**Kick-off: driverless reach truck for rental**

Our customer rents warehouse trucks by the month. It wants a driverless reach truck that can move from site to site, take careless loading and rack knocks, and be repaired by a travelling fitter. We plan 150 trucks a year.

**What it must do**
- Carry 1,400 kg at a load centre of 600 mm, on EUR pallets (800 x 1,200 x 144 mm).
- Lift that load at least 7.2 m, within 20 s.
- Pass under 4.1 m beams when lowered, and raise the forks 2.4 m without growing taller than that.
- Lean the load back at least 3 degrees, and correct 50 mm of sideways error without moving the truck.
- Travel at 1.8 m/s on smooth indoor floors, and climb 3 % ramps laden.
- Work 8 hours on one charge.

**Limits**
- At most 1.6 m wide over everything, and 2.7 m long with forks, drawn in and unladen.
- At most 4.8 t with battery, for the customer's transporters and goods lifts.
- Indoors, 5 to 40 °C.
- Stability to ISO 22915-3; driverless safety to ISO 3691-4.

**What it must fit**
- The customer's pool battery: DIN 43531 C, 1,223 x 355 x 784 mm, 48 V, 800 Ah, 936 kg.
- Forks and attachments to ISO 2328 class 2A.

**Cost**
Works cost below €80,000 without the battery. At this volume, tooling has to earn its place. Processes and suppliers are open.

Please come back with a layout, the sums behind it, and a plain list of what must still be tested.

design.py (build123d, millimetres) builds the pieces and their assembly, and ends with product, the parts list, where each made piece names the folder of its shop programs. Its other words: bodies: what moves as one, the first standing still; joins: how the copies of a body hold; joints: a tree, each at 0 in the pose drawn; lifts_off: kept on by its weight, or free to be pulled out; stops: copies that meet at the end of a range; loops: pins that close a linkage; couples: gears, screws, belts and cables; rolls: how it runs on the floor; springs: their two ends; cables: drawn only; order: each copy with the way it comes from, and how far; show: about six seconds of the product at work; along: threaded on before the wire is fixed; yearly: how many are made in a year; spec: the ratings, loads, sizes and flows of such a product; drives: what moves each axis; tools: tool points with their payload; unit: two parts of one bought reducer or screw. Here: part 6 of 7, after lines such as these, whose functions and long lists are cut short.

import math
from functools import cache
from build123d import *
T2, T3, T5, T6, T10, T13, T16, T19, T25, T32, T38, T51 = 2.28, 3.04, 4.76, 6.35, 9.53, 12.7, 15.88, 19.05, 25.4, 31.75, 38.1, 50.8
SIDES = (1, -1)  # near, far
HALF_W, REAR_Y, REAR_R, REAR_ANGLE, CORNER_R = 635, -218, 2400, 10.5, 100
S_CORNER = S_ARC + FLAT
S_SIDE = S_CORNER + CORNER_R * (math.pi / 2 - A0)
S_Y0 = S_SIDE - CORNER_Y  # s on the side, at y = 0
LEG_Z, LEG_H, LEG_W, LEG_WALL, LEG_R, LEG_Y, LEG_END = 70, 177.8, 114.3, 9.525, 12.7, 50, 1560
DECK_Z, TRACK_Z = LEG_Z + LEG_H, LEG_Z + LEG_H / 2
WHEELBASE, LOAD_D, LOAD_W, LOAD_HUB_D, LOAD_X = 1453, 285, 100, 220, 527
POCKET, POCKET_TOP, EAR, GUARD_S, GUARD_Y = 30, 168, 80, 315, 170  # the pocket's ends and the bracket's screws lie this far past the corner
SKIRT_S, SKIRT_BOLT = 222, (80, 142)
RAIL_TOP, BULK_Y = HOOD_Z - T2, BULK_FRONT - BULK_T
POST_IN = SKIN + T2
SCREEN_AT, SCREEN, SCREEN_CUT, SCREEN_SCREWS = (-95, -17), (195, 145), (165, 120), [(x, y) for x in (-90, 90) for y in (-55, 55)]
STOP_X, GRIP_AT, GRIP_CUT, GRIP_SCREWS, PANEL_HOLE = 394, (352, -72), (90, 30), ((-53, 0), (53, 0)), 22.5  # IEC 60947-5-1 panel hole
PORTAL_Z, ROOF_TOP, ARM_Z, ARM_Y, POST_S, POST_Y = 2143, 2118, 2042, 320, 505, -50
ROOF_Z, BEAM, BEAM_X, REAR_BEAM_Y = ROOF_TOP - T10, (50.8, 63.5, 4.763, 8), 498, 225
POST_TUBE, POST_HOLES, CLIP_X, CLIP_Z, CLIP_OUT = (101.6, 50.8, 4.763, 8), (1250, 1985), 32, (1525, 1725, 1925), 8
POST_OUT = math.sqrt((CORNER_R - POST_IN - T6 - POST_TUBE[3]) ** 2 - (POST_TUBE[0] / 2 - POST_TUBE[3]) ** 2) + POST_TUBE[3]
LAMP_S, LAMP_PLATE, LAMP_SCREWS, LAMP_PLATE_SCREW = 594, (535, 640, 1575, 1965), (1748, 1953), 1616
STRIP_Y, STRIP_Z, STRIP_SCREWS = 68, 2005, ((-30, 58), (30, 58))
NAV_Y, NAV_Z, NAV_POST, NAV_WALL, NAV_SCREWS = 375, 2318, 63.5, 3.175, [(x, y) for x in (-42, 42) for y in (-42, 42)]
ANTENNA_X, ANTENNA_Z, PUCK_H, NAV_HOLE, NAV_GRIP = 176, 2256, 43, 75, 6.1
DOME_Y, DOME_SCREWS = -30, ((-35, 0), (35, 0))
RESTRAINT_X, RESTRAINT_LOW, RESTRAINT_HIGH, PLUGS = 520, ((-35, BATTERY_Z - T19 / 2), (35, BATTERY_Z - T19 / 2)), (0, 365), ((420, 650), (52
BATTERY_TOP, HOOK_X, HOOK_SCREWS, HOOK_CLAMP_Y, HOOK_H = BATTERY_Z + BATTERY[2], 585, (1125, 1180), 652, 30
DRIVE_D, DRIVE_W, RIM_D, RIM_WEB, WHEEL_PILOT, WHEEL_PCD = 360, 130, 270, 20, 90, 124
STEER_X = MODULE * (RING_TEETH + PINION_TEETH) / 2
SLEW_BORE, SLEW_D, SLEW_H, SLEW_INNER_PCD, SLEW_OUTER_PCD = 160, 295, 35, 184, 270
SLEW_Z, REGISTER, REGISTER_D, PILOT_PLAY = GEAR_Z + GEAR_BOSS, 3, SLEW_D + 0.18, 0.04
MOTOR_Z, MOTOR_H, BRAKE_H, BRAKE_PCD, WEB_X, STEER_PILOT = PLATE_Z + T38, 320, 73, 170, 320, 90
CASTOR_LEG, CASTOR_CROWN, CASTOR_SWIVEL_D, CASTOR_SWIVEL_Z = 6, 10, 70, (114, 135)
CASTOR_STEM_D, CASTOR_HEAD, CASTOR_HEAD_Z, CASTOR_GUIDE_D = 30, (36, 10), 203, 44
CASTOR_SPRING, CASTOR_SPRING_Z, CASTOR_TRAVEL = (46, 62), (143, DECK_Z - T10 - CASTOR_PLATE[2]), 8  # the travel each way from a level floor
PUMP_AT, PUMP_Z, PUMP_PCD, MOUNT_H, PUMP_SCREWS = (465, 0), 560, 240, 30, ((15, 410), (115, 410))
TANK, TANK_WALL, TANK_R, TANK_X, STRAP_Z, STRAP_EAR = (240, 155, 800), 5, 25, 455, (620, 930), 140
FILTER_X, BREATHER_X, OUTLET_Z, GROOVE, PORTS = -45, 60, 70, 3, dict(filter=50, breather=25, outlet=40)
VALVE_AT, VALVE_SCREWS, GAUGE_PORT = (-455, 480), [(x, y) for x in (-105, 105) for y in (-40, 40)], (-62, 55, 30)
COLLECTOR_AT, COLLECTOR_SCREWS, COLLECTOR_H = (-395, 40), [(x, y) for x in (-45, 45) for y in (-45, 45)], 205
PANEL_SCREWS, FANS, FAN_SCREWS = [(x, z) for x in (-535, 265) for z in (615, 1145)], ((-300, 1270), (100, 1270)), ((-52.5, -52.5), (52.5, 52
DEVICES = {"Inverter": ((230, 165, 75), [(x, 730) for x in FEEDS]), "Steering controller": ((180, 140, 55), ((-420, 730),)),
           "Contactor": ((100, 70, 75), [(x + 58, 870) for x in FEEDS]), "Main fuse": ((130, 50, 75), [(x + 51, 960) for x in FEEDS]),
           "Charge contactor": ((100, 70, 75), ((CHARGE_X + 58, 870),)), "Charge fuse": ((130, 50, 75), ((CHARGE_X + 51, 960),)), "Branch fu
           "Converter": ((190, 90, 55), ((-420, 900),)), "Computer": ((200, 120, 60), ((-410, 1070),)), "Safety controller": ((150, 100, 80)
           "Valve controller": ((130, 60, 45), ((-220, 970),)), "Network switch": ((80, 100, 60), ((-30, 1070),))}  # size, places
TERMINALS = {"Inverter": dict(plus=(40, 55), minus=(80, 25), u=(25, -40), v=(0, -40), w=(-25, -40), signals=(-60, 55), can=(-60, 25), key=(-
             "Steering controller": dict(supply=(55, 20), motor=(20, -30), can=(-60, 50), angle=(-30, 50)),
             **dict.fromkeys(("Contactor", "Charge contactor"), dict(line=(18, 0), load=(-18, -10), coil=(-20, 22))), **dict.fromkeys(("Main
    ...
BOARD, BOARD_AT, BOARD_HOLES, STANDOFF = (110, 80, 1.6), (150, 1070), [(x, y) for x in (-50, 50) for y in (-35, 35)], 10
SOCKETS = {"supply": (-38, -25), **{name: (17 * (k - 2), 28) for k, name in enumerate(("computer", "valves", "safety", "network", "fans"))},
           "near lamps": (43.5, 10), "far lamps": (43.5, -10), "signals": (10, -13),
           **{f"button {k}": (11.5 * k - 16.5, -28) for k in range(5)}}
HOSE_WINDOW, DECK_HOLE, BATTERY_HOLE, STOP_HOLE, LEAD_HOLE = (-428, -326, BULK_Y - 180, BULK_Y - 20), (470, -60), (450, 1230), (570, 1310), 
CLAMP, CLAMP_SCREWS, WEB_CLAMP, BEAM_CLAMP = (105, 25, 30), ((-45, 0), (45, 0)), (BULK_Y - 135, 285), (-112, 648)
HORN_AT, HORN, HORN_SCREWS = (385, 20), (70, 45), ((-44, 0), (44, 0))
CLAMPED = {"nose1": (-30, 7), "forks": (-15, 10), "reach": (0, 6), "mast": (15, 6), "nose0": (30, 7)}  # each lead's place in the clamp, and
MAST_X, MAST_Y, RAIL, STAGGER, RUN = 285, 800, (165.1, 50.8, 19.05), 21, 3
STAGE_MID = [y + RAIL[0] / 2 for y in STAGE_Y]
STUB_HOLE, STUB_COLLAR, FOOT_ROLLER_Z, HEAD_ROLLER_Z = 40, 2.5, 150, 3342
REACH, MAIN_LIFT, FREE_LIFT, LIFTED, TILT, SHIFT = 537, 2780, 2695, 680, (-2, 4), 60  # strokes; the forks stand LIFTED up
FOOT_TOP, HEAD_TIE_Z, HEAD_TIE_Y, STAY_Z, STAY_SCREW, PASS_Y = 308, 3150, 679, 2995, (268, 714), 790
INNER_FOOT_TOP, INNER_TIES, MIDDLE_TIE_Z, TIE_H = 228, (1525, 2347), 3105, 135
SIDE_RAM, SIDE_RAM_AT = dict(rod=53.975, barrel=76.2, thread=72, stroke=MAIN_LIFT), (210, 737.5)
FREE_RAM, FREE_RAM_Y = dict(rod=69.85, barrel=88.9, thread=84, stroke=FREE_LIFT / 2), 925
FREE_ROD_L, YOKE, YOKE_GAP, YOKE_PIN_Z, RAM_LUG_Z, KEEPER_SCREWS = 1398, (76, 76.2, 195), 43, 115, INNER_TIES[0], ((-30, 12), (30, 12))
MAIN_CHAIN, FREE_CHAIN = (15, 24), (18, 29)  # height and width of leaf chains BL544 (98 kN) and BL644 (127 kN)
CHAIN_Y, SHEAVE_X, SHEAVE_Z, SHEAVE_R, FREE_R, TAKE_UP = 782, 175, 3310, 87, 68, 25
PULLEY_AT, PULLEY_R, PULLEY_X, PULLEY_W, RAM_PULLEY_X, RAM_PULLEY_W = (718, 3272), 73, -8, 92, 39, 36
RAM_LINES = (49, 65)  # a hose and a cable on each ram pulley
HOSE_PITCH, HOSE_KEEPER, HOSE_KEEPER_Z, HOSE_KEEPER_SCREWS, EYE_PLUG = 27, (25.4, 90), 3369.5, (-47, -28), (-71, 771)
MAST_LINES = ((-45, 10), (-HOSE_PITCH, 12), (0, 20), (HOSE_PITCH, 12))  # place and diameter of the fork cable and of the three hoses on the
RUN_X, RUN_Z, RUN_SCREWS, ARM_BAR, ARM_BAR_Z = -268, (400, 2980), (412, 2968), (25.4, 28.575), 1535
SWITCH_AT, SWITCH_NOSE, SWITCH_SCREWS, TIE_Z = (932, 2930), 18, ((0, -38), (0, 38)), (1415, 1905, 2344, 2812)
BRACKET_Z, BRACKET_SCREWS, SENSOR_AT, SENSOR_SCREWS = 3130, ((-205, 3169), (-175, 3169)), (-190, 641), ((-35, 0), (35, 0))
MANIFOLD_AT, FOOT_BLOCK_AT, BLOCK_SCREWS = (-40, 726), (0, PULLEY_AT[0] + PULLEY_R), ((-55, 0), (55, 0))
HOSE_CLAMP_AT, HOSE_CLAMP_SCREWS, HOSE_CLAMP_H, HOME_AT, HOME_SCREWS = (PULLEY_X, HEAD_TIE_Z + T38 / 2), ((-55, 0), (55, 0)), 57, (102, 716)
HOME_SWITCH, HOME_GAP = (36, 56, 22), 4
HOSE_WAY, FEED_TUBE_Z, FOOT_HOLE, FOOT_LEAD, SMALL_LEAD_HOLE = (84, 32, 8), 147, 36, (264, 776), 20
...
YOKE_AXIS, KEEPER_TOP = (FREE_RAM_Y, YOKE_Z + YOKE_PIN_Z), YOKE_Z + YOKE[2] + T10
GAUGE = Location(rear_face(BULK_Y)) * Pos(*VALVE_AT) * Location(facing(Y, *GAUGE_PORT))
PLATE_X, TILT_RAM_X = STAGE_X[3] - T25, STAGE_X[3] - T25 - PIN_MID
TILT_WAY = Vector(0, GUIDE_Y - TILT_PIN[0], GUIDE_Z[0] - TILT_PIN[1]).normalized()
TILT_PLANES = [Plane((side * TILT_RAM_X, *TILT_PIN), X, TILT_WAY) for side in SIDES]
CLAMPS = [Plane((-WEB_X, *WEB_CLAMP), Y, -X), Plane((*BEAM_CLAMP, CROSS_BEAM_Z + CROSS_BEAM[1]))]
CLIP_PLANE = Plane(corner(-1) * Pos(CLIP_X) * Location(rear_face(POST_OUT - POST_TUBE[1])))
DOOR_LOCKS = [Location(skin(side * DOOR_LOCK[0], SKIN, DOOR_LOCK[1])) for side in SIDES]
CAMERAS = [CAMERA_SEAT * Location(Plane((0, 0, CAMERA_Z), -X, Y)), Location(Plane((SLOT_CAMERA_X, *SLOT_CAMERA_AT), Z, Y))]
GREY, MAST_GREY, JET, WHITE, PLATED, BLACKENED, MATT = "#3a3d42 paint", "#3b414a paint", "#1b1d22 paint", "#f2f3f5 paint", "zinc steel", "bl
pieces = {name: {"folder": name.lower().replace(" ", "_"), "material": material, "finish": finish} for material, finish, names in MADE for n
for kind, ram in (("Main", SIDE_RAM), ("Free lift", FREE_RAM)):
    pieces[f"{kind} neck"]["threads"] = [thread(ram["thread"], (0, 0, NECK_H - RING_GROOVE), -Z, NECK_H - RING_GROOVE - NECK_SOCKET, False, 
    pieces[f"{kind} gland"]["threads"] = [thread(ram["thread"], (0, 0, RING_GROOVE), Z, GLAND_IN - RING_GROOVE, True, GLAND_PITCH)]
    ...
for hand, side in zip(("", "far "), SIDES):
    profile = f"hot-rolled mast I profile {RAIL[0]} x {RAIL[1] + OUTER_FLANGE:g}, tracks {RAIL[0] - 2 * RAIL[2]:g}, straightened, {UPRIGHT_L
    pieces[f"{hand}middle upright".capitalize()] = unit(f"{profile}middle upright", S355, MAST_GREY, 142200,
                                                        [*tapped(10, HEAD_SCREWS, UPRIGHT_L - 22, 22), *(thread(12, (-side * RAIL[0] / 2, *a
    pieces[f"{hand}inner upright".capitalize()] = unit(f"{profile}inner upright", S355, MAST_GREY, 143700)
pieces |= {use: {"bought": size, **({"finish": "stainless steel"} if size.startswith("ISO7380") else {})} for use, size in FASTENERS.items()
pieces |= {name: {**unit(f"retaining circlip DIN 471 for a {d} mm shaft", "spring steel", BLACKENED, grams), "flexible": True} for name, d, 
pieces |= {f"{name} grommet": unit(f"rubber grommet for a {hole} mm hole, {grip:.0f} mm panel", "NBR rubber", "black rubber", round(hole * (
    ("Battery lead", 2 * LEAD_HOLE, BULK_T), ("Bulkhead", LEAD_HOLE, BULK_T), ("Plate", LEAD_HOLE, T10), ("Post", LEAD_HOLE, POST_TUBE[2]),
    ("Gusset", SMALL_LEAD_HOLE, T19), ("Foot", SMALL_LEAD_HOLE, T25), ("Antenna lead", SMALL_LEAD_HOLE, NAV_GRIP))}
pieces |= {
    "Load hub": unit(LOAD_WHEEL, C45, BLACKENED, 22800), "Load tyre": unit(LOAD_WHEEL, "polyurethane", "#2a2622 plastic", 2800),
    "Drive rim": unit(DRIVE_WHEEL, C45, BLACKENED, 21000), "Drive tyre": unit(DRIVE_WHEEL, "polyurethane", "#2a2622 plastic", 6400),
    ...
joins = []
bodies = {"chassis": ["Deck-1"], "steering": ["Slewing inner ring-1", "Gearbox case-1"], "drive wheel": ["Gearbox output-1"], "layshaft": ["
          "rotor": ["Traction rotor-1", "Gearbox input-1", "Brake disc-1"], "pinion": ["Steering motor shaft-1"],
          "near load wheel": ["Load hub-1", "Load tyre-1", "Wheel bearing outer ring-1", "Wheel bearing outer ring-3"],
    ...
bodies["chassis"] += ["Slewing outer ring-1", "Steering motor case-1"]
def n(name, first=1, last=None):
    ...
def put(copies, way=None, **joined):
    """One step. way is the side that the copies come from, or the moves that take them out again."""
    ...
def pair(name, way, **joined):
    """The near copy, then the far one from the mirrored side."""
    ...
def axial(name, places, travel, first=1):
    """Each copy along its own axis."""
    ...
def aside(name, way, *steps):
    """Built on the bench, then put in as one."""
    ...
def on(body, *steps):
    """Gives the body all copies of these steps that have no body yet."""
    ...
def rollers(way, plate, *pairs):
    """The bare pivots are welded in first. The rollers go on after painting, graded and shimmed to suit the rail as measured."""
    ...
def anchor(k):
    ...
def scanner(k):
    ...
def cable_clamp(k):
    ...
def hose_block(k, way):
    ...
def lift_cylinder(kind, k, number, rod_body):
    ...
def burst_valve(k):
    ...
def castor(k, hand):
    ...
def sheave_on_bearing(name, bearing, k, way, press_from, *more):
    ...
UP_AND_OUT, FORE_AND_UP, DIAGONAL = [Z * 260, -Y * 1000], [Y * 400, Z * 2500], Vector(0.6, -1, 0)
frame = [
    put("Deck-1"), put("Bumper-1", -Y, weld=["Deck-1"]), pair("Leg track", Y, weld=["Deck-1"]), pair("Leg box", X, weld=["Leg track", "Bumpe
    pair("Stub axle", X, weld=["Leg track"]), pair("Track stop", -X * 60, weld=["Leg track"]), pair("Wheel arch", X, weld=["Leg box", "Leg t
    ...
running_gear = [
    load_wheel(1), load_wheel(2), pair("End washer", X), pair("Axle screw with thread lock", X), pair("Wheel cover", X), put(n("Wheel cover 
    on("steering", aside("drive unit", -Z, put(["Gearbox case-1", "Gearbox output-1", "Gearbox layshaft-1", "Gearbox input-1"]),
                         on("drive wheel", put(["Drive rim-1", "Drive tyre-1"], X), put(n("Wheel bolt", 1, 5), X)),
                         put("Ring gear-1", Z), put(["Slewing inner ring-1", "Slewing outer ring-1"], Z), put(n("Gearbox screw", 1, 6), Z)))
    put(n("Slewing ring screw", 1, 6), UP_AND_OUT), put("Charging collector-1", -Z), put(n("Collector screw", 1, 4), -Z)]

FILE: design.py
supply = [
    aside("pump", [X * 2, Z * 200, -X * 400, -Y * 800], put("Pump bracket-1"), put(n("Pump mount", 1, 3), Z), put(n("Pump mount nut", 1, 3), -Z), put("Pump unit-1", Z), put(n("Pump mount nut", 4, 6), Z)),
    put(n("Pump bracket screw", 1, 2), [X * 30, Y * 40, X * 600]),
    aside("tank", X, put("Tank-1"), put("Tank outlet-1", -Y, weld=["Tank-1"]), put(["Return filter-1", "Breather-1"], Z, snap=["Tank-1"]), put(n("Tank strap", 1, 2), -Y)),
    *(put([f"Strap screw-{k}", f"Strap screw-{k + 2}"], [-Y * 25, X * side * 1200]) for k, side in enumerate(SIDES, 1)),
    aside("valve block", -X, put("Valve block-1"), put("Pressure sensor-1", Z)), put(n("Valve block screw", 1, 4), [-Y * 160, -X * 600]),
    put(["Traction stator-1", "Traction rotor-1"], UP_AND_OUT), put(n("Traction motor screw", 1, 4), [Z * 450, -Y * 800]),
    put(["Brake body-1", "Brake disc-1"], UP_AND_OUT), put(n("Brake screw", 1, 3), UP_AND_OUT), put("Motor encoder-1", UP_AND_OUT), put(n("Encoder screw", 1, 2), UP_AND_OUT),
    on("pinion", aside("steering motor", UP_AND_OUT, put(["Steering motor case-1", "Steering motor shaft-1"]), put("Steering pinion-1", -Z), put("Pinion washer-1", -Z), put("Pinion screw with thread lock-1", -Z))),
    put(n("Steering motor screw", 1, 4), [Z * 400, -Y * 800]),
    aside("electronics", -X, put("Electronics plate-1"), put([f"{name}-{k}" for name, (_, places) in DEVICES.items() for k in range(1, len(places) + 1)], -Y),
          put(n("Device screw", 1, sum(len(places) * len(device_holes(name)) for name, (_, places) in DEVICES.items())), -Y),
          put(n("Standoff", 1, 4), -Y), put("Distribution board-1", -Y), put(n("Board screw", 1, 4), -Y)),
    put(n("Electronics plate screw", 1, 4), [-Y * 110, -X * 1200]), put(n("Fan", 1, 2), -Y), put(n("Fan screw", 1, 4), -Y),
    put(["Battery-1", *n("Battery eye", 1, 4), *n("Battery plug", 1, 2)], FORE_AND_UP), pair("Battery restraint", FORE_AND_UP), put(n("Restraint screw", 1, 6), FORE_AND_UP),
    pair("Battery hook", FORE_AND_UP), *(put(n("Battery hook screw", k, k + 1), [-Y * 58, X * side * 600]) for k, side in zip((1, 3), SIDES)), put(n("Battery clamp screw", 1, 2), Z)]
reach_carriage = on("carriage", aside(
    "reach carriage", Y, put("Carriage beam-1"), pair("Carriage cheek", X, weld=["Carriage beam-1"]), put("Carriage floor-1", -Y, weld=["Carriage beam-1", *n("Carriage cheek", 1, 2)]),
    put([*n("Carriage lug", 1, 2), "Chain arm-1"], Z, weld=["Carriage beam-1"]), pair("Carriage tower", Y, weld=["Carriage beam-1"]), pair("Tower gusset", Y, weld=["Carriage tower", "Carriage cheek"]),
    pair("Mast saddle", Z, weld=["Carriage tower"]), pair("Carriage nose", Y, weld=["Carriage cheek", "Carriage tower"]), rollers(X, "Carriage cheek", (1, 3), (2, 4)),
    put(n("Gusset grommet", 1, 2), -Y * 25), cable_clamp(2), put("Reach chain moving end-1", Z), put(n("Moving end screw", 1, 2), -X * 30),
    *(put(scanner(k), Y) for k in (3, 4)), put(n("Nose scanner screw", 1, 4), [-Y * 30, Z * 1200]),
    put(["Reach cylinder barrel-1", "Reach cylinder rod-1"], -Y), put("Reach pin-2", X * 70), put("Pin circlip-2", -X * 20)))
end_stops = [*(step for k in (1, 2) for step in aside(f"end stop {k}", Y, put(f"End stop-{k}"), put(f"Reach buffer-{k + 2}", -Y))), *put(n("End stop screw", 1, 4), Y)]
fork_head = aside(
    "fork head", Z,
    on("fork carriage", put("Carriage cross plate-1"), pair("Roller plate", -Y, weld=["Carriage cross plate-1"]), put("Carriage cross plate-2", Y, weld=n("Roller plate", 1, 2)),
       put("Chain lug-1", -Y, weld=["Carriage cross plate-1"]), pair("Cylinder pin", -X * 20, weld=["Roller plate"]), rollers(X, "Roller plate", (13, 16), (14, 17), (15, 18)),
       pair("Bush", X, glue=["Roller plate"]), anchor(6), put(n("Diverter valve", 1, 2), -Y), put(n("Diverter screw", 1, 4), Y),
       *(put(n("Tilt cylinder barrel", k) + n("Tilt cylinder rod", k), [-X * side * 38, -Z * 400]) for k, side in enumerate(SIDES, 1)), pair(("Pin circlip-3", "Pin circlip-4"), -X * 20)),
    on("tilt frame", aside("hangers", Y, put(["Shift cylinder barrel-1", "Shift cylinder rod-1"]), pair("Hanger", X), put(n("Shift cylinder screw", 1, 2), X), put(n("Shift cylinder screw", 3, 4), -X)),
       aside("tilt yoke", Z, put("Tilt tie-1"), pair("Tilt side plate", -Z, weld=["Tilt tie-1"]), put("Slot camera arm-1", -X, weld=["Tilt side plate-2"]), put("Slot camera-1", Y), put(n("Camera screw", 3, 4), Y)),
       put("Tilt shaft-1", X), put(n("Bar collar", 1, 4), Y),
       on("carrier", aside("carrier", Y, put("Carrier bar-1"), pair("Carrier eye", -Y, weld=["Carrier bar-1"]), put("Carrier bar-2", Y, weld=n("Carrier eye", 1, 2)),
                           put("Camera plate-1", -Y, weld=["Carrier bar-1"]), pair(("Bush-3", "Bush-5"), X, glue=["Carrier eye"]), pair(("Bush-4", "Bush-6"), X, glue=["Carrier eye"]))),
       put("Lower guide bar-1", X, clamp=n("Bar collar", 1, 2)), put("Upper guide bar-1", X, clamp=n("Bar collar", 3, 4)),
       put(n("Hanger set screw", 1, 2), Y * 17), pair(("End washer-3", "End washer-4"), X), pair("Tilt shaft screw with thread lock", X),
       put("Tilt sensor-1", Y), put(n("Tilt sensor screw", 1, 2), X * 45)),
    on("carrier", put("Shift rod screw with thread lock-1", X), put("Pallet camera-1", Y), put(n("Camera screw", 1, 2), Y)))
free_lift = aside(
    "free lift cylinder", Z, lift_cylinder("Free lift", 1, 3, "ram"),
    on("ram", put("Sheave yoke-1", Z), put("Yoke screw-1", Z), sheave_on_bearing("Free lift sheave", "Free lift bearing", 1, Z, X, pair("Yoke spacer", X)), put("Yoke pin-1", X),
       pair("Ram pulley", X), pair(("Sheave circlip-3", "Sheave circlip-4"), X), put("Chain keeper-1", Z), put([*n("Chain keeper screw", 1, 2), "Wire post-2"], Z)))
inner_stage = on("inner stage", aside(
    "inner stage", -Z, put("Inner tie-1"), pair("Inner upright", Y, weld=["Inner tie-1"]), put(["Inner head tie-1", "Cylinder tie-1"], -Y, weld=["Inner upright-1", "Far inner upright-1"]),
    put("Inner foot-1", -Z, weld=["Inner upright-1", "Far inner upright-1"]), put("Inner foot tie-1", -Y, weld=["Inner foot-1", "Inner upright-1", "Far inner upright-1"]),
    pair("Inner gusset", -Y, weld=["Inner foot-1", "Inner foot tie-1"]), put("Barrel lug-1", Y, weld=["Cylinder tie-1"]),
    rollers(X, "Inner upright", (11, 12)), anchor(3), anchor(4), anchor(5), hose_block(2, Z), fork_head, free_lift, put(n("Free lift base screw", 1, 2), -Z), burst_valve(3),
    put(n("Up stop", 1, 2), Y), put(n("Up stop screw", 1, 4), -Y),
    put("Free lift encoder-1", Y), put(n("Free lift encoder screw", 1, 2), Y)))
middle_stage = on("middle stage", aside(
    "middle stage", -Z, put("Middle tie-1"), pair("Middle upright", Y, weld=["Middle tie-1"]),
    rollers(X, "Middle upright", (7, 8)), rollers(-X * 60, "Middle upright", (9, 10)), inner_stage, put("Middle foot tie-1", -Z), put(n("Foot tie screw", 1, 4), -Y)))
crosshead = on("middle stage", put(n("Rod boss", 1, 2), Z), aside(
    "crosshead", Z, put("Crosshead-1"), put("Sheave plate-1", -Z, weld=["Crosshead-1"]), put("Home flag-1", -Y, weld=["Sheave plate-1"]), put(n("Pulley lug", 1, 2), -Z, weld=["Crosshead-1", "Sheave plate-1"]),
    put(n("Sheave stub", 1, 2), -Y, weld=["Sheave plate-1"]), put("Crosshead apron-1", -Y, weld=["Crosshead-1"]),
    *(sheave_on_bearing("Main sheave", "Sheave bearing", k, [-Y * 32.5, -Z * 400], -Y) for k in (1, 2)), put([*n("Sheave circlip", 1, 2), "Wire post-1"], -Y * 20),
    put("Hose keeper-1", -Z), put(n("Hose keeper screw", 1, 2), -Y), put("Head pulley-1", -Z), put("Pulley pin-1", X), put("Pulley circlip-1", -X)),
    put([*n("Crosshead screw", 1, 4), *n("Rod screw", 1, 2), "Eye plug screw-1"], Z))
UPRIGHTS = ["Outer upright-1", "Far outer upright-1"]
mast = on("carriage", aside(
    "mast", Z, put("Outer foot-1"), pair("Outer upright", Y, weld=["Outer foot-1"]), pair("Foot gusset", -Y, weld=["Outer foot-1", "Outer upright"]),
    put("Outer head tie-1", -Y, weld=UPRIGHTS), pair("Outer head plate", Z, weld=["Outer upright"]),
    pair("Cylinder stay", -Y, weld=["Outer upright"]), pair("Stay plate", -Y, weld=["Outer head tie-1", "Cylinder stay"]), pair("Hoop pad", X, weld=["Outer upright"]),
    put("Mast hoop-1", -Y, weld=n("Hoop pad", 1, 2)), pair("Foot pad", X, weld=["Outer upright"]), pair("Trunnion", X, weld=["Outer upright"]), put("Cable arm-1", -X, weld=UPRIGHTS[1:]),
    rollers(-X * 60, "Outer head plate", (5, 6)), put(n("Foot grommet", 1, 2), Z * 30), put("Stay screw-1", -Z * 30), middle_stage, *(aside(f"main cylinder {k}", Z, lift_cylinder("Main", k, k, "middle stage")) for k in (1, 2)),
    put(n("Main base screw", 1, 4), -Z), burst_valve(1), burst_valve(2), anchor(1), anchor(2), hose_block(1, -Z), put("Hose clamp-1", -Y), put(n("Hose clamp screw", 1, 2), -Y),
    put("Home switch-1", -Y), put(n("Stage switch screw", 3, 4), Z), crosshead,
    on("inner stage", aside("fin", Z, put("Fin foot-1"), put("Head fin-1", Z, weld=["Fin foot-1"])), put(n("Fin screw", 1, 2), Z)),
    aside("height sensor", -Y, put("Sensor bracket-1"), put("Height sensor-1", -Z), put(n("Height sensor screw", 1, 2), Z)), put(n("Sensor bracket screw", 1, 2), -Y),
    [{"put": ["Energy chain-1"], "in_place": "threaded"}], put(n("Energy chain screw", 1, 2), -Y), put("Stage switch-1", X), put(n("Stage switch screw", 1, 2), X),
    [{"put": n("Cable tie", 1, 4), "in_place": "tied"}]),
    pair("Pad shim", Y), pair("Mast cap", [Z * 80, X * 600]), *(put(n("Cap screw", k, k + 1), [Z * 80, X * side * 600]) + put(n("Foot pad screw", k, k + 1), X * side * 50) for k, side in zip((1, 3), SIDES)),
    pair("Foot pad dowel", X * 55, press=["Foot pad", "Carriage tower"]))
joins += [[tie, "Main barrel-1", "tie"] for tie in n("Cable tie", 1, 4)]
forks = on("carrier", *(put([f"Fork-{k}", f"Fork tip sensor-{k}"], X * side) for k, side in enumerate(SIDES, 1)), pair("Fork latch", Z * 60, press=["Fork"]),
           pair(("End washer-5", "End washer-6"), [X * 20, Y * 1500]), pair("Fork stop screw", X),
           put("Pallet sensor-1", X), put(n("Pallet sensor screw", 1, 2), X))
OUT_OF_CORNER, OUT_OF_POST, OFF_SLOPE = [Plane(place).y_dir for place in CORNERS], [Plane(place).z_dir for place in TOWERS], SLOPE_PLANE.z_dir
covers = [
    put("Skirt-1", -Z), axial("Skirt screw", [skin(side * SKIRT_BOLT[0]).location for side in SIDES], 30),
    *(aside(f"corner scanner {k}", way, put(f"Scanner bracket-{k}"), put(scanner(k), way), put(n("Scanner screw", 2 * k - 1, 2 * k), -way * 25),
            *(put(f"Scanner cheek-{j}", way.cross(Z) * side) + put(n("Scanner cheek screw", 2 * j - 1, 2 * j), way.cross(Z) * side) for j, side in zip((2 * k - 1, 2 * k), SIDES)))
      for k, way in enumerate(OUT_OF_CORNER, 1)),
    axial("Scanner bracket screw", [skin(side * s).location for side in SIDES for s in (S_CORNER - EAR, S_SIDE + EAR)], 30),
    aside("wrap", DIAGONAL, put("Wrap-1"), put(n("Wrap lug", 1, 4), -DIAGONAL, weld=["Wrap-1"])),
    aside("far wrap", DIAGONAL - X * 1.2, put("Far wrap-1"), put(n("Wrap lug", 5, 8), X * 1.2 - DIAGONAL, weld=["Far wrap-1"])),
    *(pair((f"Wrap screw-{k}", f"Wrap screw-{k + 4}"), way) for k, way in enumerate(([Z * 1000, -Y * 400], [Z * 1000, -Y * 400], [Z * 25, X * 12, Z * 950, X * 400], [-Y * 25, Z * 100, X * 400]), 1)),
    *(aside(f"side cover {k}", X * side, put(cover), put(n("Emergency stop body", k) + n("Emergency stop button", k), X * side), put(f"Panel nut-{k}", -X * side))
      for k, side, cover in zip((3, 4), SIDES, ("Side cover-1", "Far side cover-1"))),
    pair("Side cover screw", X), put(n("Side cover screw", 3, 6), Z * 30),
    aside("console", [Z * 1, -Y * 600], put("Console-1"), put(["Screen-1", "Screen mask-1", "Screen glass-1"], OFF_SLOPE), put(n("Screen screw", 1, 4), -OFF_SLOPE * 20), put(["Switch plate-1", *n("Handle", 3, 4)], OFF_SLOPE),
          put(n("Handle screw", 5, 8), OFF_SLOPE), put(n("Handle nut", 5, 8), -OFF_SLOPE * 20), *(put(n("Emergency stop body", k) + n("Emergency stop button", k), OFF_SLOPE) for k in (1, 2)),
          put([*n("Selector", 1, 2), "Start button-1", "Push button-1"], OFF_SLOPE), put(n("Push button", 2, 3), SHELF_PLANE.z_dir), axial("Panel nut", NUTS[:2], 50), axial("Panel nut", NUTS[4:], 50, 5)),
    put(n("Large washer", 1, 3), Z * 30), put(n("Console screw", 1, 3), Z * 30), put("Top cover-1", [Y * 8, Z * 300, X * 1500]), put(n("Top cover screw", 1, 4), Z * 30),
    aside("door", -Y, put("Door-1"), put(n("Door tab", 1, 2), -Y, weld=["Door-1"]), axial("Handle", DOOR_GRIPS, 60),
          *(axial(name, [place for place in DOOR_GRIPS for _ in GRIP_SCREWS], travel) for name, travel in (("Handle screw", 30), ("Handle nut", -30)))),
    axial("Large washer", DOOR_LOCKS, 30, 4), axial("Door screw", DOOR_LOCKS, 30),
    pair("Lamp plate", OUT_OF_POST[0]), pair("Lamp plate screw", OUT_OF_POST[0]),
    *(put([f"Signal tower-{k}", f"Red lens-{k}", f"White lens-{k}", f"White lens-{k + 2}", f"Blue lens-{k}"], way) + put(n("Signal tower screw", 2 * k - 1, 2 * k), way) for k, way in enumerate(OUT_OF_POST, 1)),
    *(put([f"Light strip-{k}", f"Green lens-{k}"], X * side) + put(n("Light strip screw", 2 * k - 1, 2 * k), X * side) for k, side in enumerate(SIDES, 1)),
    pair("Antenna lead grommet", X * 15), put(["Navigation laser-1", "Navigation laser window-1", "Navigation laser cap-1"], Z), put(n("Navigation laser screw", 1, 4), -Z * 25),
    put(["Antenna-1", "Antenna whip-1"], Z), put("Antenna-2", Z), put(n("Antenna nut", 1, 2), -Z * 25), put("Obstacle camera-1", [-Z * 200, -Y * 600]), put(n("Obstacle camera screw", 1, 2), Z),
    put(n("Cable clip", 1, 3), CLIP_PLANE.z_dir * 30, glue=["Post tube-2"])]
order = [step for steps in (*frame, *running_gear, *supply, reach_carriage, put("Reach pin-1", [X * 70, Y * 150, -Z * 400]), put("Pin circlip-1", -X * 20), end_stops,
                            castor(1, "near"), castor(2, "far"), *covers, mast, forks) for step in steps]


# ---------------------------------------------------------------- chains, hoses and cables
def cable(d, finish, *way, radius=None):
    """The corners of a run, each rounded. A name says on which body the next corners lie, and a number gives their radius."""
    marks, radii, body = [], [], "chassis"
    for item in way:
        if isinstance(item, str):
            body = item
        elif isinstance(item, int):
            radius = item
        else:
            marks.append((body, Vector(item)))
            radii.append(radius or 4 * d)
    legs = [b - a for (_, a), (_, b) in zip(marks, marks[1:])]
    through = [(*marks[0], legs[0])]
    for k, (body, corner_at) in enumerate(marks[1:-1]):
        before, after = legs[k], legs[k + 1]
        back = min(radii[k + 1] * math.tan(math.radians(before.get_angle(after)) / 2), before.length / (2 if k else 1), after.length / (2 if k < len(legs) - 2 else 1))
        through += [(body, corner_at - before.normalized() * back, before), (body, corner_at + after.normalized() * back, after)]
    through.append((*marks[-1], legs[-1]))
    through = [mark for mark, last in zip(through, [None, *through]) if not last or (mark[1] - last[1]).length > 1]
    return {"d": d, "finish": finish, "through": [[body, [round(v, 2) for v in at], [round(v, 4) for v in heading.normalized()]] for body, at, heading in through]}


def terminal(name, which, out=60, copy=0):
    """A device's terminal, and a point in front of it."""
    ((_, _, deep), places), (x, z) = DEVICES[name], TERMINALS[name][which]
    at = PANEL.from_local_coords((places[copy][0] + x, places[copy][1] + z, deep))
    return at, at - Y * out


def header(name, out=130):
    x, z = SOCKETS[name]
    at = PANEL.from_local_coords((BOARD_AT[0] + x, BOARD_AT[1] + z, STANDOFF + BOARD[2]))
    return at, at - Y * out


def lead(d, finish, start, *way, end):
    return cable(d, finish, *start, *way, *end[::-1])


def behind(place, deep, out=45):
    return Plane(place).from_local_coords((0, 0, -deep)), Plane(place).from_local_coords((0, 0, -deep - out))


def link(start, end):
    """A copper bar 25 x 4 between two studs, drawn round."""
    a, b = start[0] + Y * 6, end[0] + Y * 6
    way = (b - a).normalized() * 11
    return cable(11, "copper", a + way, b - way)


def battery_lead(k, pole, rise, end):
    """From plug k, under the hood's edge and through the bulkhead."""
    x, hole_x, hole_z, y = PLUGS[k][0] + 18 * rise, BATTERY_HOLE[0] + 26 * k - 13, BATTERY_HOLE[1] + 13 * rise, BULK_Y - 140 - 26 * k
    return cable(POWER, pole, (x, PLUG_Y, PLUG_Z), (x, 530, PLUG_Z), (hole_x, 420, hole_z), (hole_x, y, hole_z), (end.X, y, hole_z), (end.X, y, end.Z), end, radius=58)


def through_the_chain(line, x, z):
    """Forward in the trough's outer lane, round into the fixed end, through the energy chain, and from its moving end up to x and z on the carriage."""
    out, up, d = REACH_LINES[line]
    low, front, rear, rise = LINK_Z + up, FIXED_Y + CHAIN_END + LINK_R - out, BOW_Y - LINK_R - out, 345 if "hose" in line else 400
    return (LINK_R, (FEED_X + out, 435, low), 2 * LINK_R, (FEED_X + out, front, low), (FIXED_X - out, front, low), "chain bow", (FIXED_X - out, rear, low), (MOVING_X + out, rear, low),
            "carriage", LINK_R, (MOVING_X + out, rise, low), (x, rise + 200, z))


def through_the_deck(name, which, z):
    y = WEB_CLAMP[0] + CLAMPED[which][0]
    return (*terminal(name, which), (WEB_CLAMP_X, y, 960), (WEB_CLAMP_X, y, z))


def mast_lead(name, which, turn):
    x = BEAM_CLAMP[0] + CLAMPED[which][0]
    return (*through_the_deck(name, which, LINK_Z + REACH_LINES[which][1]), *through_the_chain(which, x, BEAM_CLAMP_Z), 31, (x, turn, BEAM_CLAMP_Z))


def up_the_post(side, x):
    tube = Plane(corner(side) * Pos(x, POST_OUT - POST_TUBE[1] / 2))
    return [tube.from_local_coords((0, y, z)) for y, z in ((-110, POST_HOLES[0]), (5, POST_HOLES[0]), (5, POST_HOLES[1]), (-110, POST_HOLES[1]))]


def under_the_roof(side, x, y):
    """From a post, close under the roof and past the rear beam, to the foot of the navigation post."""
    low = ROOF_Z - BEAM[1] - 5
    return (side * 440, 40 + x, ROOF_Z - 10), (side * 100, 100 + x, ROOF_Z - 10), (x, 165, low), (x, NAV_Y + y, low)


def round_the_post(side):
    return [skin(side * s, inset, z).origin for s, inset, z in ((S_Y0 + STRIP_Y - 80, -3, STRIP_Z), (S_SIDE, -1, 2012), (660, -2, 2020), (630, -4, 2024), (LAMP_S, -28, 2005), (LAMP_S, -28, 1945))]


def corner_scanner_lead(side):
    inward = Plane(CORNERS[side < 0])
    start = [inward.from_local_coords((0, y, 28)) for y in (0, -50)]
    return lead(7, LEAD, start, (side * DECK_HOLE[0], DECK_HOLE[1], 150), (side * DECK_HOLE[0], DECK_HOLE[1], 295), (side * 345, -165, 310), (side * 345, -165, 1010), end=terminal("Safety controller", f"scanner{side < 0:d}", 150))


def over_the_ram(x, z):
    return (x, RAM_REAR, z), (x, RAM_REAR, z + 84), "ram", FREE_R, (x, RAM_REAR, RAM_TOP), (x, RAM_FRONT, RAM_TOP), "fork carriage", (x, RAM_FRONT, DIVERTER_AT[1] + 35)


def over_the_head(x):
    """Up through the hose clamp, over the head pulley, and down the inner stage."""
    return (x, PULLEY_REAR, 3030), (x, PULLEY_REAR, HEAD_TIE_Z + T38), "middle stage", PULLEY_R, (x, PULLEY_REAR, PULLEY_TOP), (x, PULLEY_FRONT, PULLEY_TOP), "inner stage"


def tilt_port(side, along, out=0):
    return TILT_PLANES[side < 0].from_local_coords((0, -TILT_RAM["tube"] / 2 - 9 - out, along))


LEAD, HOSE, PLUS, ORANGE, VIOLET, CHAIN = "black rubber", "#151515 rubber", "#b3261e rubber", "#e06a10 rubber", "#9a6fb5 rubber", "#5c5c5e steel"
PLUG_Y, PLUG_Z, VALVE_LOW, VALVE_HIGH = PLUGS[0][1] - 30, BATTERY_TOP + 18, VALVE_AT[1] - 55, VALVE_AT[1] + 55
UNDER_FOOT, ON_FOOT, FOOT_PORT = FOOT_TOP - T25 - 21, INNER_FOOT_TOP + HOSE_BLOCK[2], (FOOT_BLOCK_AT[1] + HOSE_BLOCK[1] / 2, 252)
POWER, VALVE_PORT_Y = 18, BULK_Y - 42  # 95 mm2 leads
RAM_TOP, RAM_REAR, RAM_FRONT, TIED_X = YOKE_AXIS[1] + FREE_R, FREE_RAM_Y - FREE_R, FREE_RAM_Y + FREE_R, SIDE_RAM_AT[0] + SIDE_RAM["barrel"] / 2 + 3.5
PULLEY_REAR, PULLEY_FRONT, PULLEY_TOP = PULLEY_AT[0] - PULLEY_R, PULLEY_AT[0] + PULLEY_R, PULLEY_AT[1] + PULLEY_R
SIDESTEP_Z = PULLEY_AT[1] - MAIN_LIFT - 60  # on the inner stage, the fork cable keeps its groove's line down to here: below the head pulley at full lift
PORT_Z, SHIFT_TOP, WEB_CLAMP_X, BEAM_CLAMP_Z = TRACK_Z + REACH_RAM["tube"] / 2 + 9, SHIFT_AT[1] + SHIFT_RAM["tube"] / 2, -WEB_X - CLAMP[2] / 2, CLAMPS[1].origin.Z + CLAMP[2] / 2
(REACH_BASE, REACH_HEAD), (TILT_BASE, TILT_HEAD), (PALLET_EYE, SLOT_EYE) = ports(REACH_RAM), ports(TILT_RAM), (camera.position + Y * 14 for camera in CAMERAS)

# Rail 48 V: battery 800 Ah. Each inverter has a feed of its own: plug 500 A, 95 mm2 leads (380 A lasting), fuse 355 A, contactor 500 A. Rated, traction draws 160 A and the pump 345 A.
# From the traction feed: fuse 50 A and 6 mm2 to the steering controller; ahead of its contactor, fuse 20 A and 6 mm2 to the converter, which the left selector starts.
# The same selector feeds both inverters' key inputs, which charge their capacitors before a contactor shuts. Both poles float; the frame carries no current.
# Charging, 200 A: collector, 70 mm2 leads, a contactor that keeps the brushes dead until the truck has docked, fuse 250 A, the traction feed's plug.
# Rail 24 V: converter 20 A, then the distribution board with a fuse for each branch; 15 A with everything on. Computer: fuse 4 A, draws 1.9. Network switch: 3 A, 1.3. Fans: 2 A, 0.6. Lamps: 1.5 A, 0.6.
# Safety controller: fuse 7.5 A, draws 5 with brake, scanners, contactor coils, sensors and horn. Valve controller: fuse 7.5 A, draws 5 with two spools and both diverters.
# Traction motor: inverter 1, 450 A, three 50 mm2 leads and a sensor lead; its brake (2.3 A) and encoder: safety controller, a lead each.
# Pump motor: inverter 2, 450 A, three 95 mm2 leads and an encoder lead. Steering motor and encoder: steering controller, 45 A, one hybrid cable.
# CAN: computer, steering controller, both inverters, valve controller, the battery's management. The valve controller drives the spools and the diverter valves.
# Four stop buttons and four scanners: two-channel inputs of the safety controller, which drops contactors, brake, the valve controller's outputs and the inverters' torque.
# It sounds the horn before each start, while the forks lead, and while a field is muted.
# It also reads steering angle, reach, main and free lift, both mast switches and the lift pressure. From them it picks the scanners' fields, allows only creep speed with the mast
# raised or reached out, refuses to lift more than 1.1 times the rated load, or more than the rated load past the free lift, and stops lowering when the pressure shows that the forks have landed and a chain goes slack.
# Height sensor and both mast switches: violet cable along the near cylinder. Diverter valves, free lift, tilt and shift encoders, pallet and fork tip sensors, fork cameras: hybrid cable through
# both energy chains and over both pulleys, fanned out at the computer. Fans, lamps, buttons: board.
# Navigation laser, obstacle camera, screen: network switch, with power over Ethernet. Antennas: computer.
# Oil: tank, pump, valve block, filter, tank. One spool feeds all three lift plungers; the free lift's (89 bar loaded) goes out before the main pair (101 bar). The lift has its own relief, set to 165 bar.
# One spool works the reach, one the pair of hoses to the diverter valves, which switch it between tilt and side shift; the fourth is spare.
# Hoses are compact SAE 100R17, 210 bar: DN12 (20 across, of the extra-flexible kind, least bend radius 70) and DN6 (12, 50); the thinner ones are thermoplastic DN5 and DN4 (30 and 25).
cables = [
    *(cable(MAIN_CHAIN[0], CHAIN, "carriage", (side * (SHEAVE_X + SHEAVE_R), CHAIN_Y, HEAD_TIE_Z + T38 + ANCHOR_H), "middle stage", (side * (SHEAVE_X + SHEAVE_R), CHAIN_Y, SHEAVE_Z + SHEAVE_R),
            (side * (SHEAVE_X - SHEAVE_R), CHAIN_Y, SHEAVE_Z + SHEAVE_R), "inner stage", (side * (SHEAVE_X - SHEAVE_R), CHAIN_Y, INNER_FOOT_TOP + TAKE_UP + ANCHOR_H), radius=SHEAVE_R) for side in SIDES),
    cable(FREE_CHAIN[0], CHAIN, "inner stage", (0, RAM_REAR, RAM_LUG_Z + T25 + ANCHOR_H), "ram", (0, RAM_REAR, RAM_TOP), (0, RAM_FRONT, RAM_TOP),
          "fork carriage", (0, RAM_FRONT, CROSS_Z[0] + T25 + TAKE_UP + ANCHOR_H), radius=FREE_R),
    cable(1, "stainless steel", "carriage", (*MAIN_WIRE, BRACKET_Z), "middle stage", (*MAIN_WIRE, WIRE_POST_Z - 5)),  # the draw wires pay out from their encoders' drums
    cable(1, "stainless steel", "inner stage", (*FREE_WIRE, FREE_ENCODER_Z - 35), "ram", (*FREE_WIRE, KEEPER_TOP + WIRE_POST)),

    cable(38, HOSE, (PUMP_AT[0], BULK_Y - TANK[1] - 25, DECK_Z + OUTLET_Z), (*PUMP_AT, DECK_Z + OUTLET_Z), (*PUMP_AT, PUMP_Z + MOUNT_H - 150)),
    cable(20, HOSE, (PUMP_AT[0] - 10, -50, 465), (440, -110, 465), (345, -174, 500), (250, -174, 600), (-440, -140, 600), (-440, BULK_Y - 40, 630), (-440, BULK_Y - 40, VALVE_HIGH), radius=90),

    cable(25, HOSE, (-555, BULK_Y - 40, VALVE_HIGH), (-555, BULK_Y - 40, 600), (-555, 102, 760), (-555, 102, 1000), (200, 102, 1000), (290, TANK_Y, TANK_TOP + 30), (TANK_X + FILTER_X - 45, TANK_Y, TANK_TOP + 30)),
    *(cable(10, HOSE, (x, BULK_Y - 65, VALVE_LOW), (x, BULK_Y - 65, 215), (REACH_X - 80, y, 230), (REACH_X, y, 230), "reach barrel", (REACH_X, REACH_PIN_Y + port, 230), (REACH_X, REACH_PIN_Y + port, PORT_Z))
      for x, y, port in ((-345, 245, REACH_BASE), (-360, 290, REACH_HEAD))),
    *(cable(REACH_LINES[line][2], HOSE, LINK_R, (x, VALVE_PORT_Y, VALVE_LOW), (x, VALVE_PORT_Y, LINK_Z + REACH_LINES[line][1]), *through_the_chain(line, MANIFOLD_AT[0] + dx, UNDER_FOOT),
            (MANIFOLD_AT[0] + dx, MANIFOLD_AT[1] - HOSE_BLOCK[1] / 2, UNDER_FOOT)) for line, x, dx in (("near hose", -376, HOSE_PITCH), ("lift hose", -395, 0), ("far hose", -414, -HOSE_PITCH))),
    *(cable(25, MATT, body, (x, y, LINK_Z + z), "chain bow", (x, BOW_Y, LINK_Z + z))  # the side bands of the reach chain's two straight runs, drawn round
      for body, x, y in (("chassis", FIXED_X, FIXED_Y), ("carriage", MOVING_X, MOVING_Y)) for z in (14, LINK[1] - 14)),
    *(cable(14, PLATED, "carriage", (MANIFOLD_AT[0] + side * HOSE_BLOCK[0] / 2, 736, UNDER_FOOT), (side * (SIDE_RAM_AT[0] - 14), 736, UNDER_FOOT)) for side in SIDES),  # steel tubes, 91 and 171 long
    *(cable(d, HOSE, "carriage", 200, (MANIFOLD_AT[0] + x, MANIFOLD_AT[1], FOOT_TOP - T25), (MANIFOLD_AT[0] + x, MANIFOLD_AT[1], 500), (0.6 * x - 140, 722, 900), (0.6 * x - 140, 722, 2700),
            *over_the_head(x), (x, PULLEY_FRONT, ON_FOOT)) for x, d in MAST_LINES[1:]),
    cable(14, PLATED, "inner stage", (*FOOT_BLOCK_AT, INNER_FOOT_TOP), (*FOOT_BLOCK_AT, FEED_TUBE_Z), (0, FREE_RAM_Y - 15, FEED_TUBE_Z), radius=42),  # a steel tube, 39 and 77 straight for its unions
    *(cable(10, HOSE, "inner stage", (side * HOSE_PITCH, *FOOT_PORT), *over_the_ram(side * RAM_LINES[0], FOOT_PORT[1])) for side in SIDES),
    # the near diverter feeds the base of both tilt cylinders, the far one their heads
    cable(8, HOSE, "near tilt barrel", tilt_port(1, TILT_BASE), tilt_port(1, TILT_BASE, 45), "fork carriage", (TILT_RAM_X, FACE_Y - 35, 1030)),
    cable(8, HOSE, "far tilt barrel", tilt_port(-1, TILT_BASE), tilt_port(-1, TILT_BASE, 34), "fork carriage", (-10, 1024, 940), (50, 1024, 940), (50, 998, DIVERTER_AT[1] - 35)),
    cable(8, HOSE, "near tilt barrel", tilt_port(1, TILT_HEAD), tilt_port(1, TILT_HEAD, 20), "fork carriage", (40, 1018, 972), (-45, 1018, 972), (-45, 998, DIVERTER_AT[1] - 35)),
    cable(8, HOSE, "far tilt barrel", tilt_port(-1, TILT_HEAD), tilt_port(-1, TILT_HEAD, 40),  # its loop takes up the barrel's swing
          "fork carriage", (-90, 915, 996), (-TILT_RAM_X, 915, 1060), (-TILT_RAM_X, FACE_Y - 35, 1060)),
    *(cable(8, HOSE, "fork carriage", (side * DIVERTER_AT[0], FACE_Y, 1064), (side * DIVERTER_AT[0], 1046, 1064), "tilt frame", (side * DIVERTER_AT[0], 1044, 1150), (side * SHIFT_RAM["port"], 1118, 1150),
            (side * SHIFT_RAM["port"], SHIFT_AT[0], SHIFT_TOP + 45), (side * SHIFT_RAM["port"], SHIFT_AT[0], SHIFT_TOP + 9)) for side in SIDES),

    *(battery_lead(k, PLUS, 1, terminal("Main fuse", "line", copy=k)[0]) for k in (0, 1)),
    *(battery_lead(k, LEAD, -1, terminal("Inverter", "minus", copy=k)[0]) for k in (0, 1)),
    *(link(terminal("Main fuse", "load", copy=k), terminal("Contactor", "line", copy=k)) for k in (0, 1)),
    *(link(terminal("Contactor", "load", copy=k), terminal("Inverter", "plus", copy=k)) for k in (0, 1)),
    link(terminal("Charge fuse", "load"), terminal("Charge contactor", "line")),
    lead(16, PLUS, terminal("Charge fuse", "line", 55), end=terminal("Main fuse", "line", 55)),
    *(cable(16, pole, 52, (x, COLLECTOR_AT[1] + 32, 150), (x, 137, 150), (x, 137, z), (-200, 161, z), (end.X, 161, z), (end.X, 161, end.Z), end)
      for pole, x, z, end in ((PLUS, -381, 560, terminal("Charge contactor", "load")[0]), (LEAD, -409, 582, terminal("Inverter", "minus")[0]))),
    *(cable(14, ORANGE, *terminal("Inverter", phase, 103), (-105 - 25 * k, 112, MOTOR_Z + 258 + 20 * k), (-55, 112, MOTOR_Z + 258 + 20 * k)) for k, phase in enumerate("uvw")),
    *(cable(POWER, ORANGE, *terminal("Inverter", phase, 103, 1), (160 - 25 * k, 112, 858 + 20 * k), (PUMP_AT[0] - 50, 112, 858 + 20 * k)) for k, phase in enumerate("uvw")),
    cable(6, LEAD, *terminal("Inverter", "encoder", 90), (-90, 140, 760), (-100, 96, MOTOR_Z + 308), (-55, 96, MOTOR_Z + 308)),
    cable(6, LEAD, *terminal("Inverter", "encoder", 90, 1), (300, 138, 912), (370, 95, 912), (PUMP_AT[0] - 50, 95, 912)),
    cable(12, ORANGE, *terminal("Steering controller", "motor", 98), (-400, 137, 610), (STEER_X, 137, 610), (STEER_X, 150, MOTOR_Z + 231), (STEER_X, 82, MOTOR_Z + 231)),
    *(lead(9, PLUS, terminal(a, one, 45), end=terminal(b, other, 65)) for a, one, b, other in (
        ("Contactor", "line", "Branch fuses", "live"), ("Branch fuses", "converter", "Converter", "supply"),
        ("Contactor", "load", "Branch fuses", "switched"), ("Branch fuses", "steering", "Steering controller", "supply"))),
    *(lead(9, LEAD, terminal("Inverter", "minus", 45), end=terminal(name, "supply", 85)) for name in ("Steering controller", "Converter")),
    lead(5, LEAD, behind(SWITCHES[0], 45, 35), end=terminal("Converter", "key", 130)),
    lead(5, LEAD, terminal("Converter", "key", 70), end=terminal("Inverter", "key", 50)),
    *(lead(d, finish, terminal("Inverter", which, 75), end=terminal("Inverter", which, 75, 1)) for d, finish, which in ((5, LEAD, "key"), (6, VIOLET, "signals"), (6, VIOLET, "can"))),
    *(lead(6, LEAD, terminal("Safety controller", "contactor"), end=terminal("Contactor", "coil", 75, k)) for k in (0, 1)),
    lead(6, VIOLET, terminal("Inverter", "can", 40, 1), end=terminal("Valve controller", "can", 70)),
    cable(6, VIOLET, *terminal("Valve controller", "can", 60), (-120, 195, 1200), (BATTERY_HOLE[0], 195, 1200), (BATTERY_HOLE[0], 420, 1200), (PLUGS[0][0], 530, PLUG_Z), (PLUGS[0][0], PLUG_Y, PLUG_Z)),
    cable(5, LEAD, *behind(GAUGE * DOWN, 58, 25), (-517, 167, 640), (-320, 157, 940), *terminal("Safety controller", "pressure", 50)[::-1]),
    lead(9, LEAD, terminal("Converter", "out", 85), (-380, 147, 975), (60, 147, 975), end=header("supply")),
    *(lead(6, LEAD, terminal(name, which, out), end=header(socket, out + 55)) for name, which, out, socket in (
        ("Computer", "supply", 100, "computer"), ("Safety controller", "supply", 65, "safety"), ("Valve controller", "supply", 85, "valves"), ("Network switch", "supply", 50, "network"),
        ("Safety controller", "buttons", 45, "signals"))),
    *(cable(4, LEAD, (x + 30, BULK_Y - 30, z - 60), (x + 30, BULK_Y - 30, z - 85), (x + 30, 200, z - 90), *header("fans", 90)[::-1]) for x, z in FANS),
    *(lead(6, VIOLET, terminal(a, one), end=terminal(b, other, 75)) for a, one, b, other in (
        ("Computer", "network", "Network switch", "computer"), ("Safety controller", "network", "Network switch", "safety"), ("Computer", "can", "Steering controller", "can"),
        ("Steering controller", "can", "Inverter", "can"), ("Safety controller", "inverter", "Inverter", "signals"), ("Safety controller", "charge", "Charge contactor", "coil"),
        ("Steering controller", "angle", "Safety controller", "steering"), ("Safety controller", "valves", "Valve controller", "enable"),
        ("Computer", "forks", "Safety controller", "forks"), ("Computer", "forks", "Valve controller", "diverters"))),
    cable(6, LEAD, (-67, 67, BRAKE_Z + 45), (-110, 110, BRAKE_Z + 45), *terminal("Safety controller", "brake", 85)[::-1]),
    cable(6, LEAD, (-22, 22, BRAKE_Z + BRAKE_H + 25), (-90, 90, BRAKE_Z + BRAKE_H + 25), *terminal("Safety controller", "encoder", 130)[::-1]),
    cable(10, LEAD, (-480, BULK_Y - 60, VALVE_HIGH), (-480, BULK_Y - 60, 580), (-480, 172, 630), (-300, 172, 860), *terminal("Valve controller", "spools", 75)[::-1]),
    *(corner_scanner_lead(side) for side in SIDES),
    cable(5, LEAD, (HORN_AT[0] + HORN[0] / 2, HORN_AT[1], 212), (DECK_HOLE[0] - 6, HORN_AT[1], 212), (DECK_HOLE[0] - 6, DECK_HOLE[1] + 8, 212), (DECK_HOLE[0] - 6, DECK_HOLE[1] + 8, 305), (362, -150, 322), (362, -150, 1020),
          *terminal("Safety controller", "horn", 150)[::-1]),
    *(lead(6, LEAD, behind(place, 45), (side * 360, 60, 1180), end=terminal("Safety controller", f"stop{k}", 120)) for k, place, side in zip((0, 1), STOPS, SIDES)),
    *(lead(6, LEAD, behind(place, 45, 22), (side * 568, 420, 1310), (side * 570, 230, 1310), (side * 300, 117, 1200), end=terminal("Safety controller", f"stop{k}", 100)) for k, place, side in zip((2, 3), STOPS[2:], SIDES)),
    lead(7, VIOLET, behind(over(SLOPE_PLANE, [SCREEN_AT])[0], 35), end=terminal("Network switch", "screen", 110)),
    *(lead(5, LEAD, behind(place, 45, 35), end=header(f"button {k}", 170)) for k, place in enumerate(SWITCHES[1:])),
    *(cable(7, LEAD, *header(f"{hand} lamps", 190), *up_the_post(side, 10), (side * 540, STRIP_Y, STRIP_Z), (side * (HALF_W - POST_IN), STRIP_Y, STRIP_Z)) for hand, side in zip(("near", "far"), SIDES)),
    *(cable(5, "#8c9096 rubber", *round_the_post(side)) for side in SIDES),
    cable(8, LEAD, (600, 515, LEG_Z), (600, 515, 4), (600, 570, 4)),  # a conductive strap trails on the floor and drains the tyres' static charge
    cable(7, LEAD, *terminal("Network switch", "laser", 160), *up_the_post(1, -8), *under_the_roof(1, 0, 9), (0, NAV_Y + 4, ROOF_TOP + NAV_HOLE), (62, NAV_Y + 4, ROOF_TOP + NAV_HOLE),
          (120, NAV_Y + 40, 2225), (120, NAV_Y + 30, NAV_Z + 25), (53, NAV_Y + 30, NAV_Z + 25)),
    cable(7, LEAD, *terminal("Network switch", "camera", 170), (-440, 10, 1170), *(CLIP_PLANE.from_local_coords((0, z, CLIP_OUT)) for z in (1180, 2075)), (-200, DOME_Y, 2075), (-55, DOME_Y, 2075)),
    *(cable(5, LEAD, *terminal("Computer", f"antenna{side < 0:d}", 120), *up_the_post(-1, -10), *under_the_roof(-1, side * 8, -4), (side * 8, NAV_Y - 4, ROOF_TOP + NAV_HOLE), (side * ANTENNA_X, NAV_Y - 4, ROOF_TOP + NAV_HOLE),
            (side * ANTENNA_X, NAV_Y, ANTENNA_Z - 18)) for side in SIDES),
    cable(6, VIOLET, *through_the_deck("Safety controller", "reach", 212), (-262, 235, 212), (150, 235, 212), "reach barrel", (205, 300, 212), (REACH_X, 330, 212), (REACH_X, 330, PORT_Z - 9)),
    *(cable(7, LEAD, *mast_lead("Safety controller", f"nose{side < 0:d}", 691), (side * NOSE_X, 691, NOSE_LEAD_Z), (side * NOSE_X, 850, NOSE_LEAD_Z), (side * NOSE_X, 850, 116), (side * NOSE_X, NOSE_Y, 116))
      for side in SIDES),
    cable(10, VIOLET, *mast_lead("Computer", "forks", 712), (-FOOT_LEAD[0], 712, 222), (-FOOT_LEAD[0], FOOT_LEAD[1], 222), (-FOOT_LEAD[0], FOOT_LEAD[1], 330), (RUN_X, 783, 390), (RUN_X, 783, 2984), (RUN_X, 668, 2984),
          (-130, PULLEY_REAR, 3020), *over_the_head(MAST_LINES[0][0]), (MAST_LINES[0][0], PULLEY_FRONT, SIDESTEP_Z), 39, (-RAM_LINES[1], 778, SIDESTEP_Z - 60), (-RAM_LINES[1], 778, 292), *over_the_ram(-RAM_LINES[1], 292), radius=50),
    cable(6, VIOLET, *mast_lead("Safety controller", "mast", 705), (FOOT_LEAD[0], 705, 222), (*FOOT_LEAD, 222), (*FOOT_LEAD, 340), (TIED_X, SIDE_RAM_AT[1], 450),
          (TIED_X, SIDE_RAM_AT[1], 2850), (245, 681, 2920), (150, 668, 3020), (100, 672, 3125), (-60, 664, 3100), (SENSOR_AT[0] + 55, 648, 3100)),
    cable(5, VIOLET, "carriage", (HOME_AT[0], 672, 3121), (HOME_AT[0], 672, 3199), (HOME_AT[0], HOME_AT[1] - HOME_SWITCH[0] / 2, 3199), radius=16),
    cable(5, VIOLET, "carriage", (TIED_X + 4, SIDE_RAM_AT[1], 2825), (TIED_X + 10, 760, 2855), (296, 790, 2860), (296, SWITCH_AT[0], 2850), (296, SWITCH_AT[0], SWITCH_AT[1] - 48)),
    cable(6, VIOLET, "carriage", (-258, 658, BRACKET_Z), (-412, MAST_Y + 20, ARM_BAR_Z + 14)),  # a line from the sensor bracket to the cable arm
    cable(5, VIOLET, "inner stage", (-RAM_LINES[1] - 5, 853, 340), (-88, 848, 400), (-88, 848, 3240), (-50, 865, 3270), (-50, 865, FREE_ENCODER_Z - 35)),
    cable(5, VIOLET, "fork carriage", (-DIVERTER_AT[0] + 6, FACE_Y, 1060), (-DIVERTER_AT[0] + 6, 1050, 1060), (DIVERTER_AT[0] - 6, 1050, 1060), (DIVERTER_AT[0] - 6, FACE_Y, 1060)),
    cable(5, VIOLET, "fork carriage", (DIVERTER_AT[0], FACE_Y, 1057), (DIVERTER_AT[0], 1062, 1054), "tilt frame", (20, SHIFT_AT[0], 1070), (20, SHIFT_AT[0], SHIFT_TOP)),
    cable(11, LEAD, "fork carriage", (82, 1003, DIVERTER_AT[1] + 35), (88, 1003, 1400), (88, 1019, 1520), (130, 1025, 1640), (260, 1025, 1670), "tilt frame", (383, 1019, 1560), (383, 1019, LEVEL_AT[1]),
          (260, LEVEL_AT[0], LEVEL_AT[1]), (HANGER_X + T38 + 30, *LEVEL_AT), radius=90),
    cable(7, VIOLET, "fork carriage", (-DIVERTER_AT[0], FACE_Y, 1057), (-DIVERTER_AT[0], 1060, 1053), "tilt frame", (40, 1095, 1090), (40, 1130, 1020), "carrier", PALLET_EYE + Z * 65, PALLET_EYE + Z * 25),
    cable(5, VIOLET, "carrier", (CARRIER_X + 11, PALLET_EYE.Y, CARRIER_Z[0] + 44), (CARRIER_X + 11, PALLET_EYE.Y, 875), (130, PALLET_EYE.Y, 875), PALLET_EYE + (85, 0, -15), PALLET_EYE + (56, 0, -15)),
    cable(7, VIOLET, "fork carriage", (-DIVERTER_AT[0] - 6, FACE_Y, 1060), (-DIVERTER_AT[0] - 6, 1042, 1060), (-92, 1040, 1110), "tilt frame", (-92, 1040, 1290), (-100, 1122, 1300), (-430, 1124, 1300),
          SLOT_EYE + Z * 140, SLOT_EYE + Z * 56),
    *(cable(5, VIOLET, "carrier", (side * (FORK_X - FORK_W / 2), FORK_Y + 22, 905), (side * 106, FORK_Y + 22, 905), (side * 106, FORK_Y + 22, 985), (side * 84, PALLET_EYE.Y, 985), PALLET_EYE + (side * 84, 0, 10),
            PALLET_EYE + (side * 56, 0, 10)) for side in SIDES)]  # the tip sensors' leads, with slack for setting the forks


# ---------------------------------------------------------------- joints
def joint(name, kind, parent, child, at, axis, travel=None):
    return {"name": name, "type": kind, "on": parent, "moves": child, "at": list(at), "axis": list(axis), **({"range": list(travel)} if travel else {})}


HANDS = list(zip(("near", "far"), SIDES, (1, 2)))
RAM_TRAVEL = (-LIFTED / 2, (FREE_LIFT - LIFTED) / 2)
TILT_TRAVEL = [tilt_length(angle) - tilt_length(0) for angle in TILT]

product = {
    "name": "Autonomous reach truck",
    "yearly": 150,
    "pieces": pieces,
    "bodies": bodies,
    "joins": joins,
    "joints": [
        joint("steer", "hinge", "chassis", "steering", (0, 0, SLEW_Z + SLEW_H / 2), Z, (-90, 90)),
        joint("steering pinion", "hinge", "chassis", "pinion", (STEER_X, 0, MOTOR_Z), Z),
        joint("drive wheel", "hinge", "steering", "drive wheel", (0, 0, DRIVE_D / 2), X),
        joint("layshaft", "hinge", "steering", "layshaft", (LAY_X, 0, SPUR_Z[0]), Z),
        joint("traction rotor", "hinge", "chassis", "rotor", (0, 0, MOTOR_Z), Z),
        *(joint(f"{hand} load wheel", "hinge", "chassis", f"{hand} load wheel", (side * (LOAD_X + LOAD_W / 2), *AXLE), X) for hand, side, _ in HANDS),
        *(joint(f"{hand} castor travel", "slide", "chassis", f"{hand} castor plunger", CASTORS[k - 1].position + Z * CASTOR_HEAD_Z, Z, (-CASTOR_TRAVEL, CASTOR_TRAVEL)) for hand, _, k in HANDS),
        *(joint(f"{hand} castor swivel", "hinge", f"{hand} castor plunger", f"{hand} castor fork", CASTORS[k - 1].position + Z * sum(CASTOR_SWIVEL_Z) / 2, Z) for hand, _, k in HANDS),
        *(joint(f"{hand} castor wheel", "hinge", f"{hand} castor fork", f"{hand} castor wheel", CASTOR_WHEELS[k - 1].position, X) for hand, _, k in HANDS),
        joint("reach", "slide", "chassis", "carriage", (0, CROSS_BEAM_Y, TRACK_Z), Y, (0, REACH)),
        joint("reach barrel", "hinge", "chassis", "reach barrel", REACH_PLANE.origin, X),
        joint("reach rod", "slide", "reach barrel", "reach rod", REACH_PLANE.origin, Y, (0, REACH)),
        {**joint("chain bow", "slide", "chassis", "chain bow", (FIXED_X + LINK_R, BOW_Y, LINK_Z), Y, (0, REACH / 2)), "lifts_off": True},
        joint("main lift", "slide", "carriage", "middle stage", (0, STAGE_MID[1], HEAD_ROLLER_Z), Z, (0, MAIN_LIFT)),
        joint("inner lift", "slide", "middle stage", "inner stage", (0, STAGE_MID[2], HEAD_ROLLER_Z), Z, (0, MAIN_LIFT)),
        *(joint(f"{hand} sheave", "hinge", "middle stage", f"{hand} sheave", (side * SHEAVE_X, CHAIN_Y, SHEAVE_Z), Y) for hand, side, _ in HANDS),
        joint("head pulley", "hinge", "middle stage", "head pulley", (0, *PULLEY_AT), X),

        joint("free lift ram", "slide", "inner stage", "ram", (0, FREE_RAM_Y, YOKE_Z), Z, RAM_TRAVEL),
        joint("free lift sheave", "hinge", "ram", "free lift sheave", (0, *YOKE_AXIS), X),
        *(joint(f"{hand} ram pulley", "hinge", "ram", f"{hand} ram pulley", (side * (RAM_PULLEY_X + RAM_PULLEY_W / 2), *YOKE_AXIS), X) for hand, side, _ in HANDS),
        joint("free lift", "slide", "inner stage", "fork carriage", (0, STAGE_MID[2], CARRIAGE_ROLLERS[1]), Z, (-LIFTED, FREE_LIFT - LIFTED)),
        joint("tilt", "hinge", "fork carriage", "tilt frame", (0, *PIVOT), X, TILT),
        *(joint(f"{hand} tilt barrel", "hinge", "fork carriage", f"{hand} tilt barrel", (side * TILT_RAM_X, *TILT_PIN), X) for hand, side, _ in HANDS),
        *(joint(f"{hand} tilt rod", "slide", f"{hand} tilt barrel", f"{hand} tilt rod", (side * TILT_RAM_X, *TILT_PIN), TILT_WAY, TILT_TRAVEL) for hand, side, _ in HANDS),
        joint("side shift", "slide", "tilt frame", "carrier", (0, *BARS[2]), X, (-SHIFT, SHIFT))],
    "loops": [{"between": ["reach rod", "carriage"], "at": [REACH_X, REACH_PIN_Y + REACH_CLOSED, TRACK_Z], "axis": list(X)},
              *({"between": [f"{hand} tilt rod", "tilt frame"], "at": [side * TILT_RAM_X, *BARS[1]], "axis": list(X)} for hand, side, _ in HANDS)],
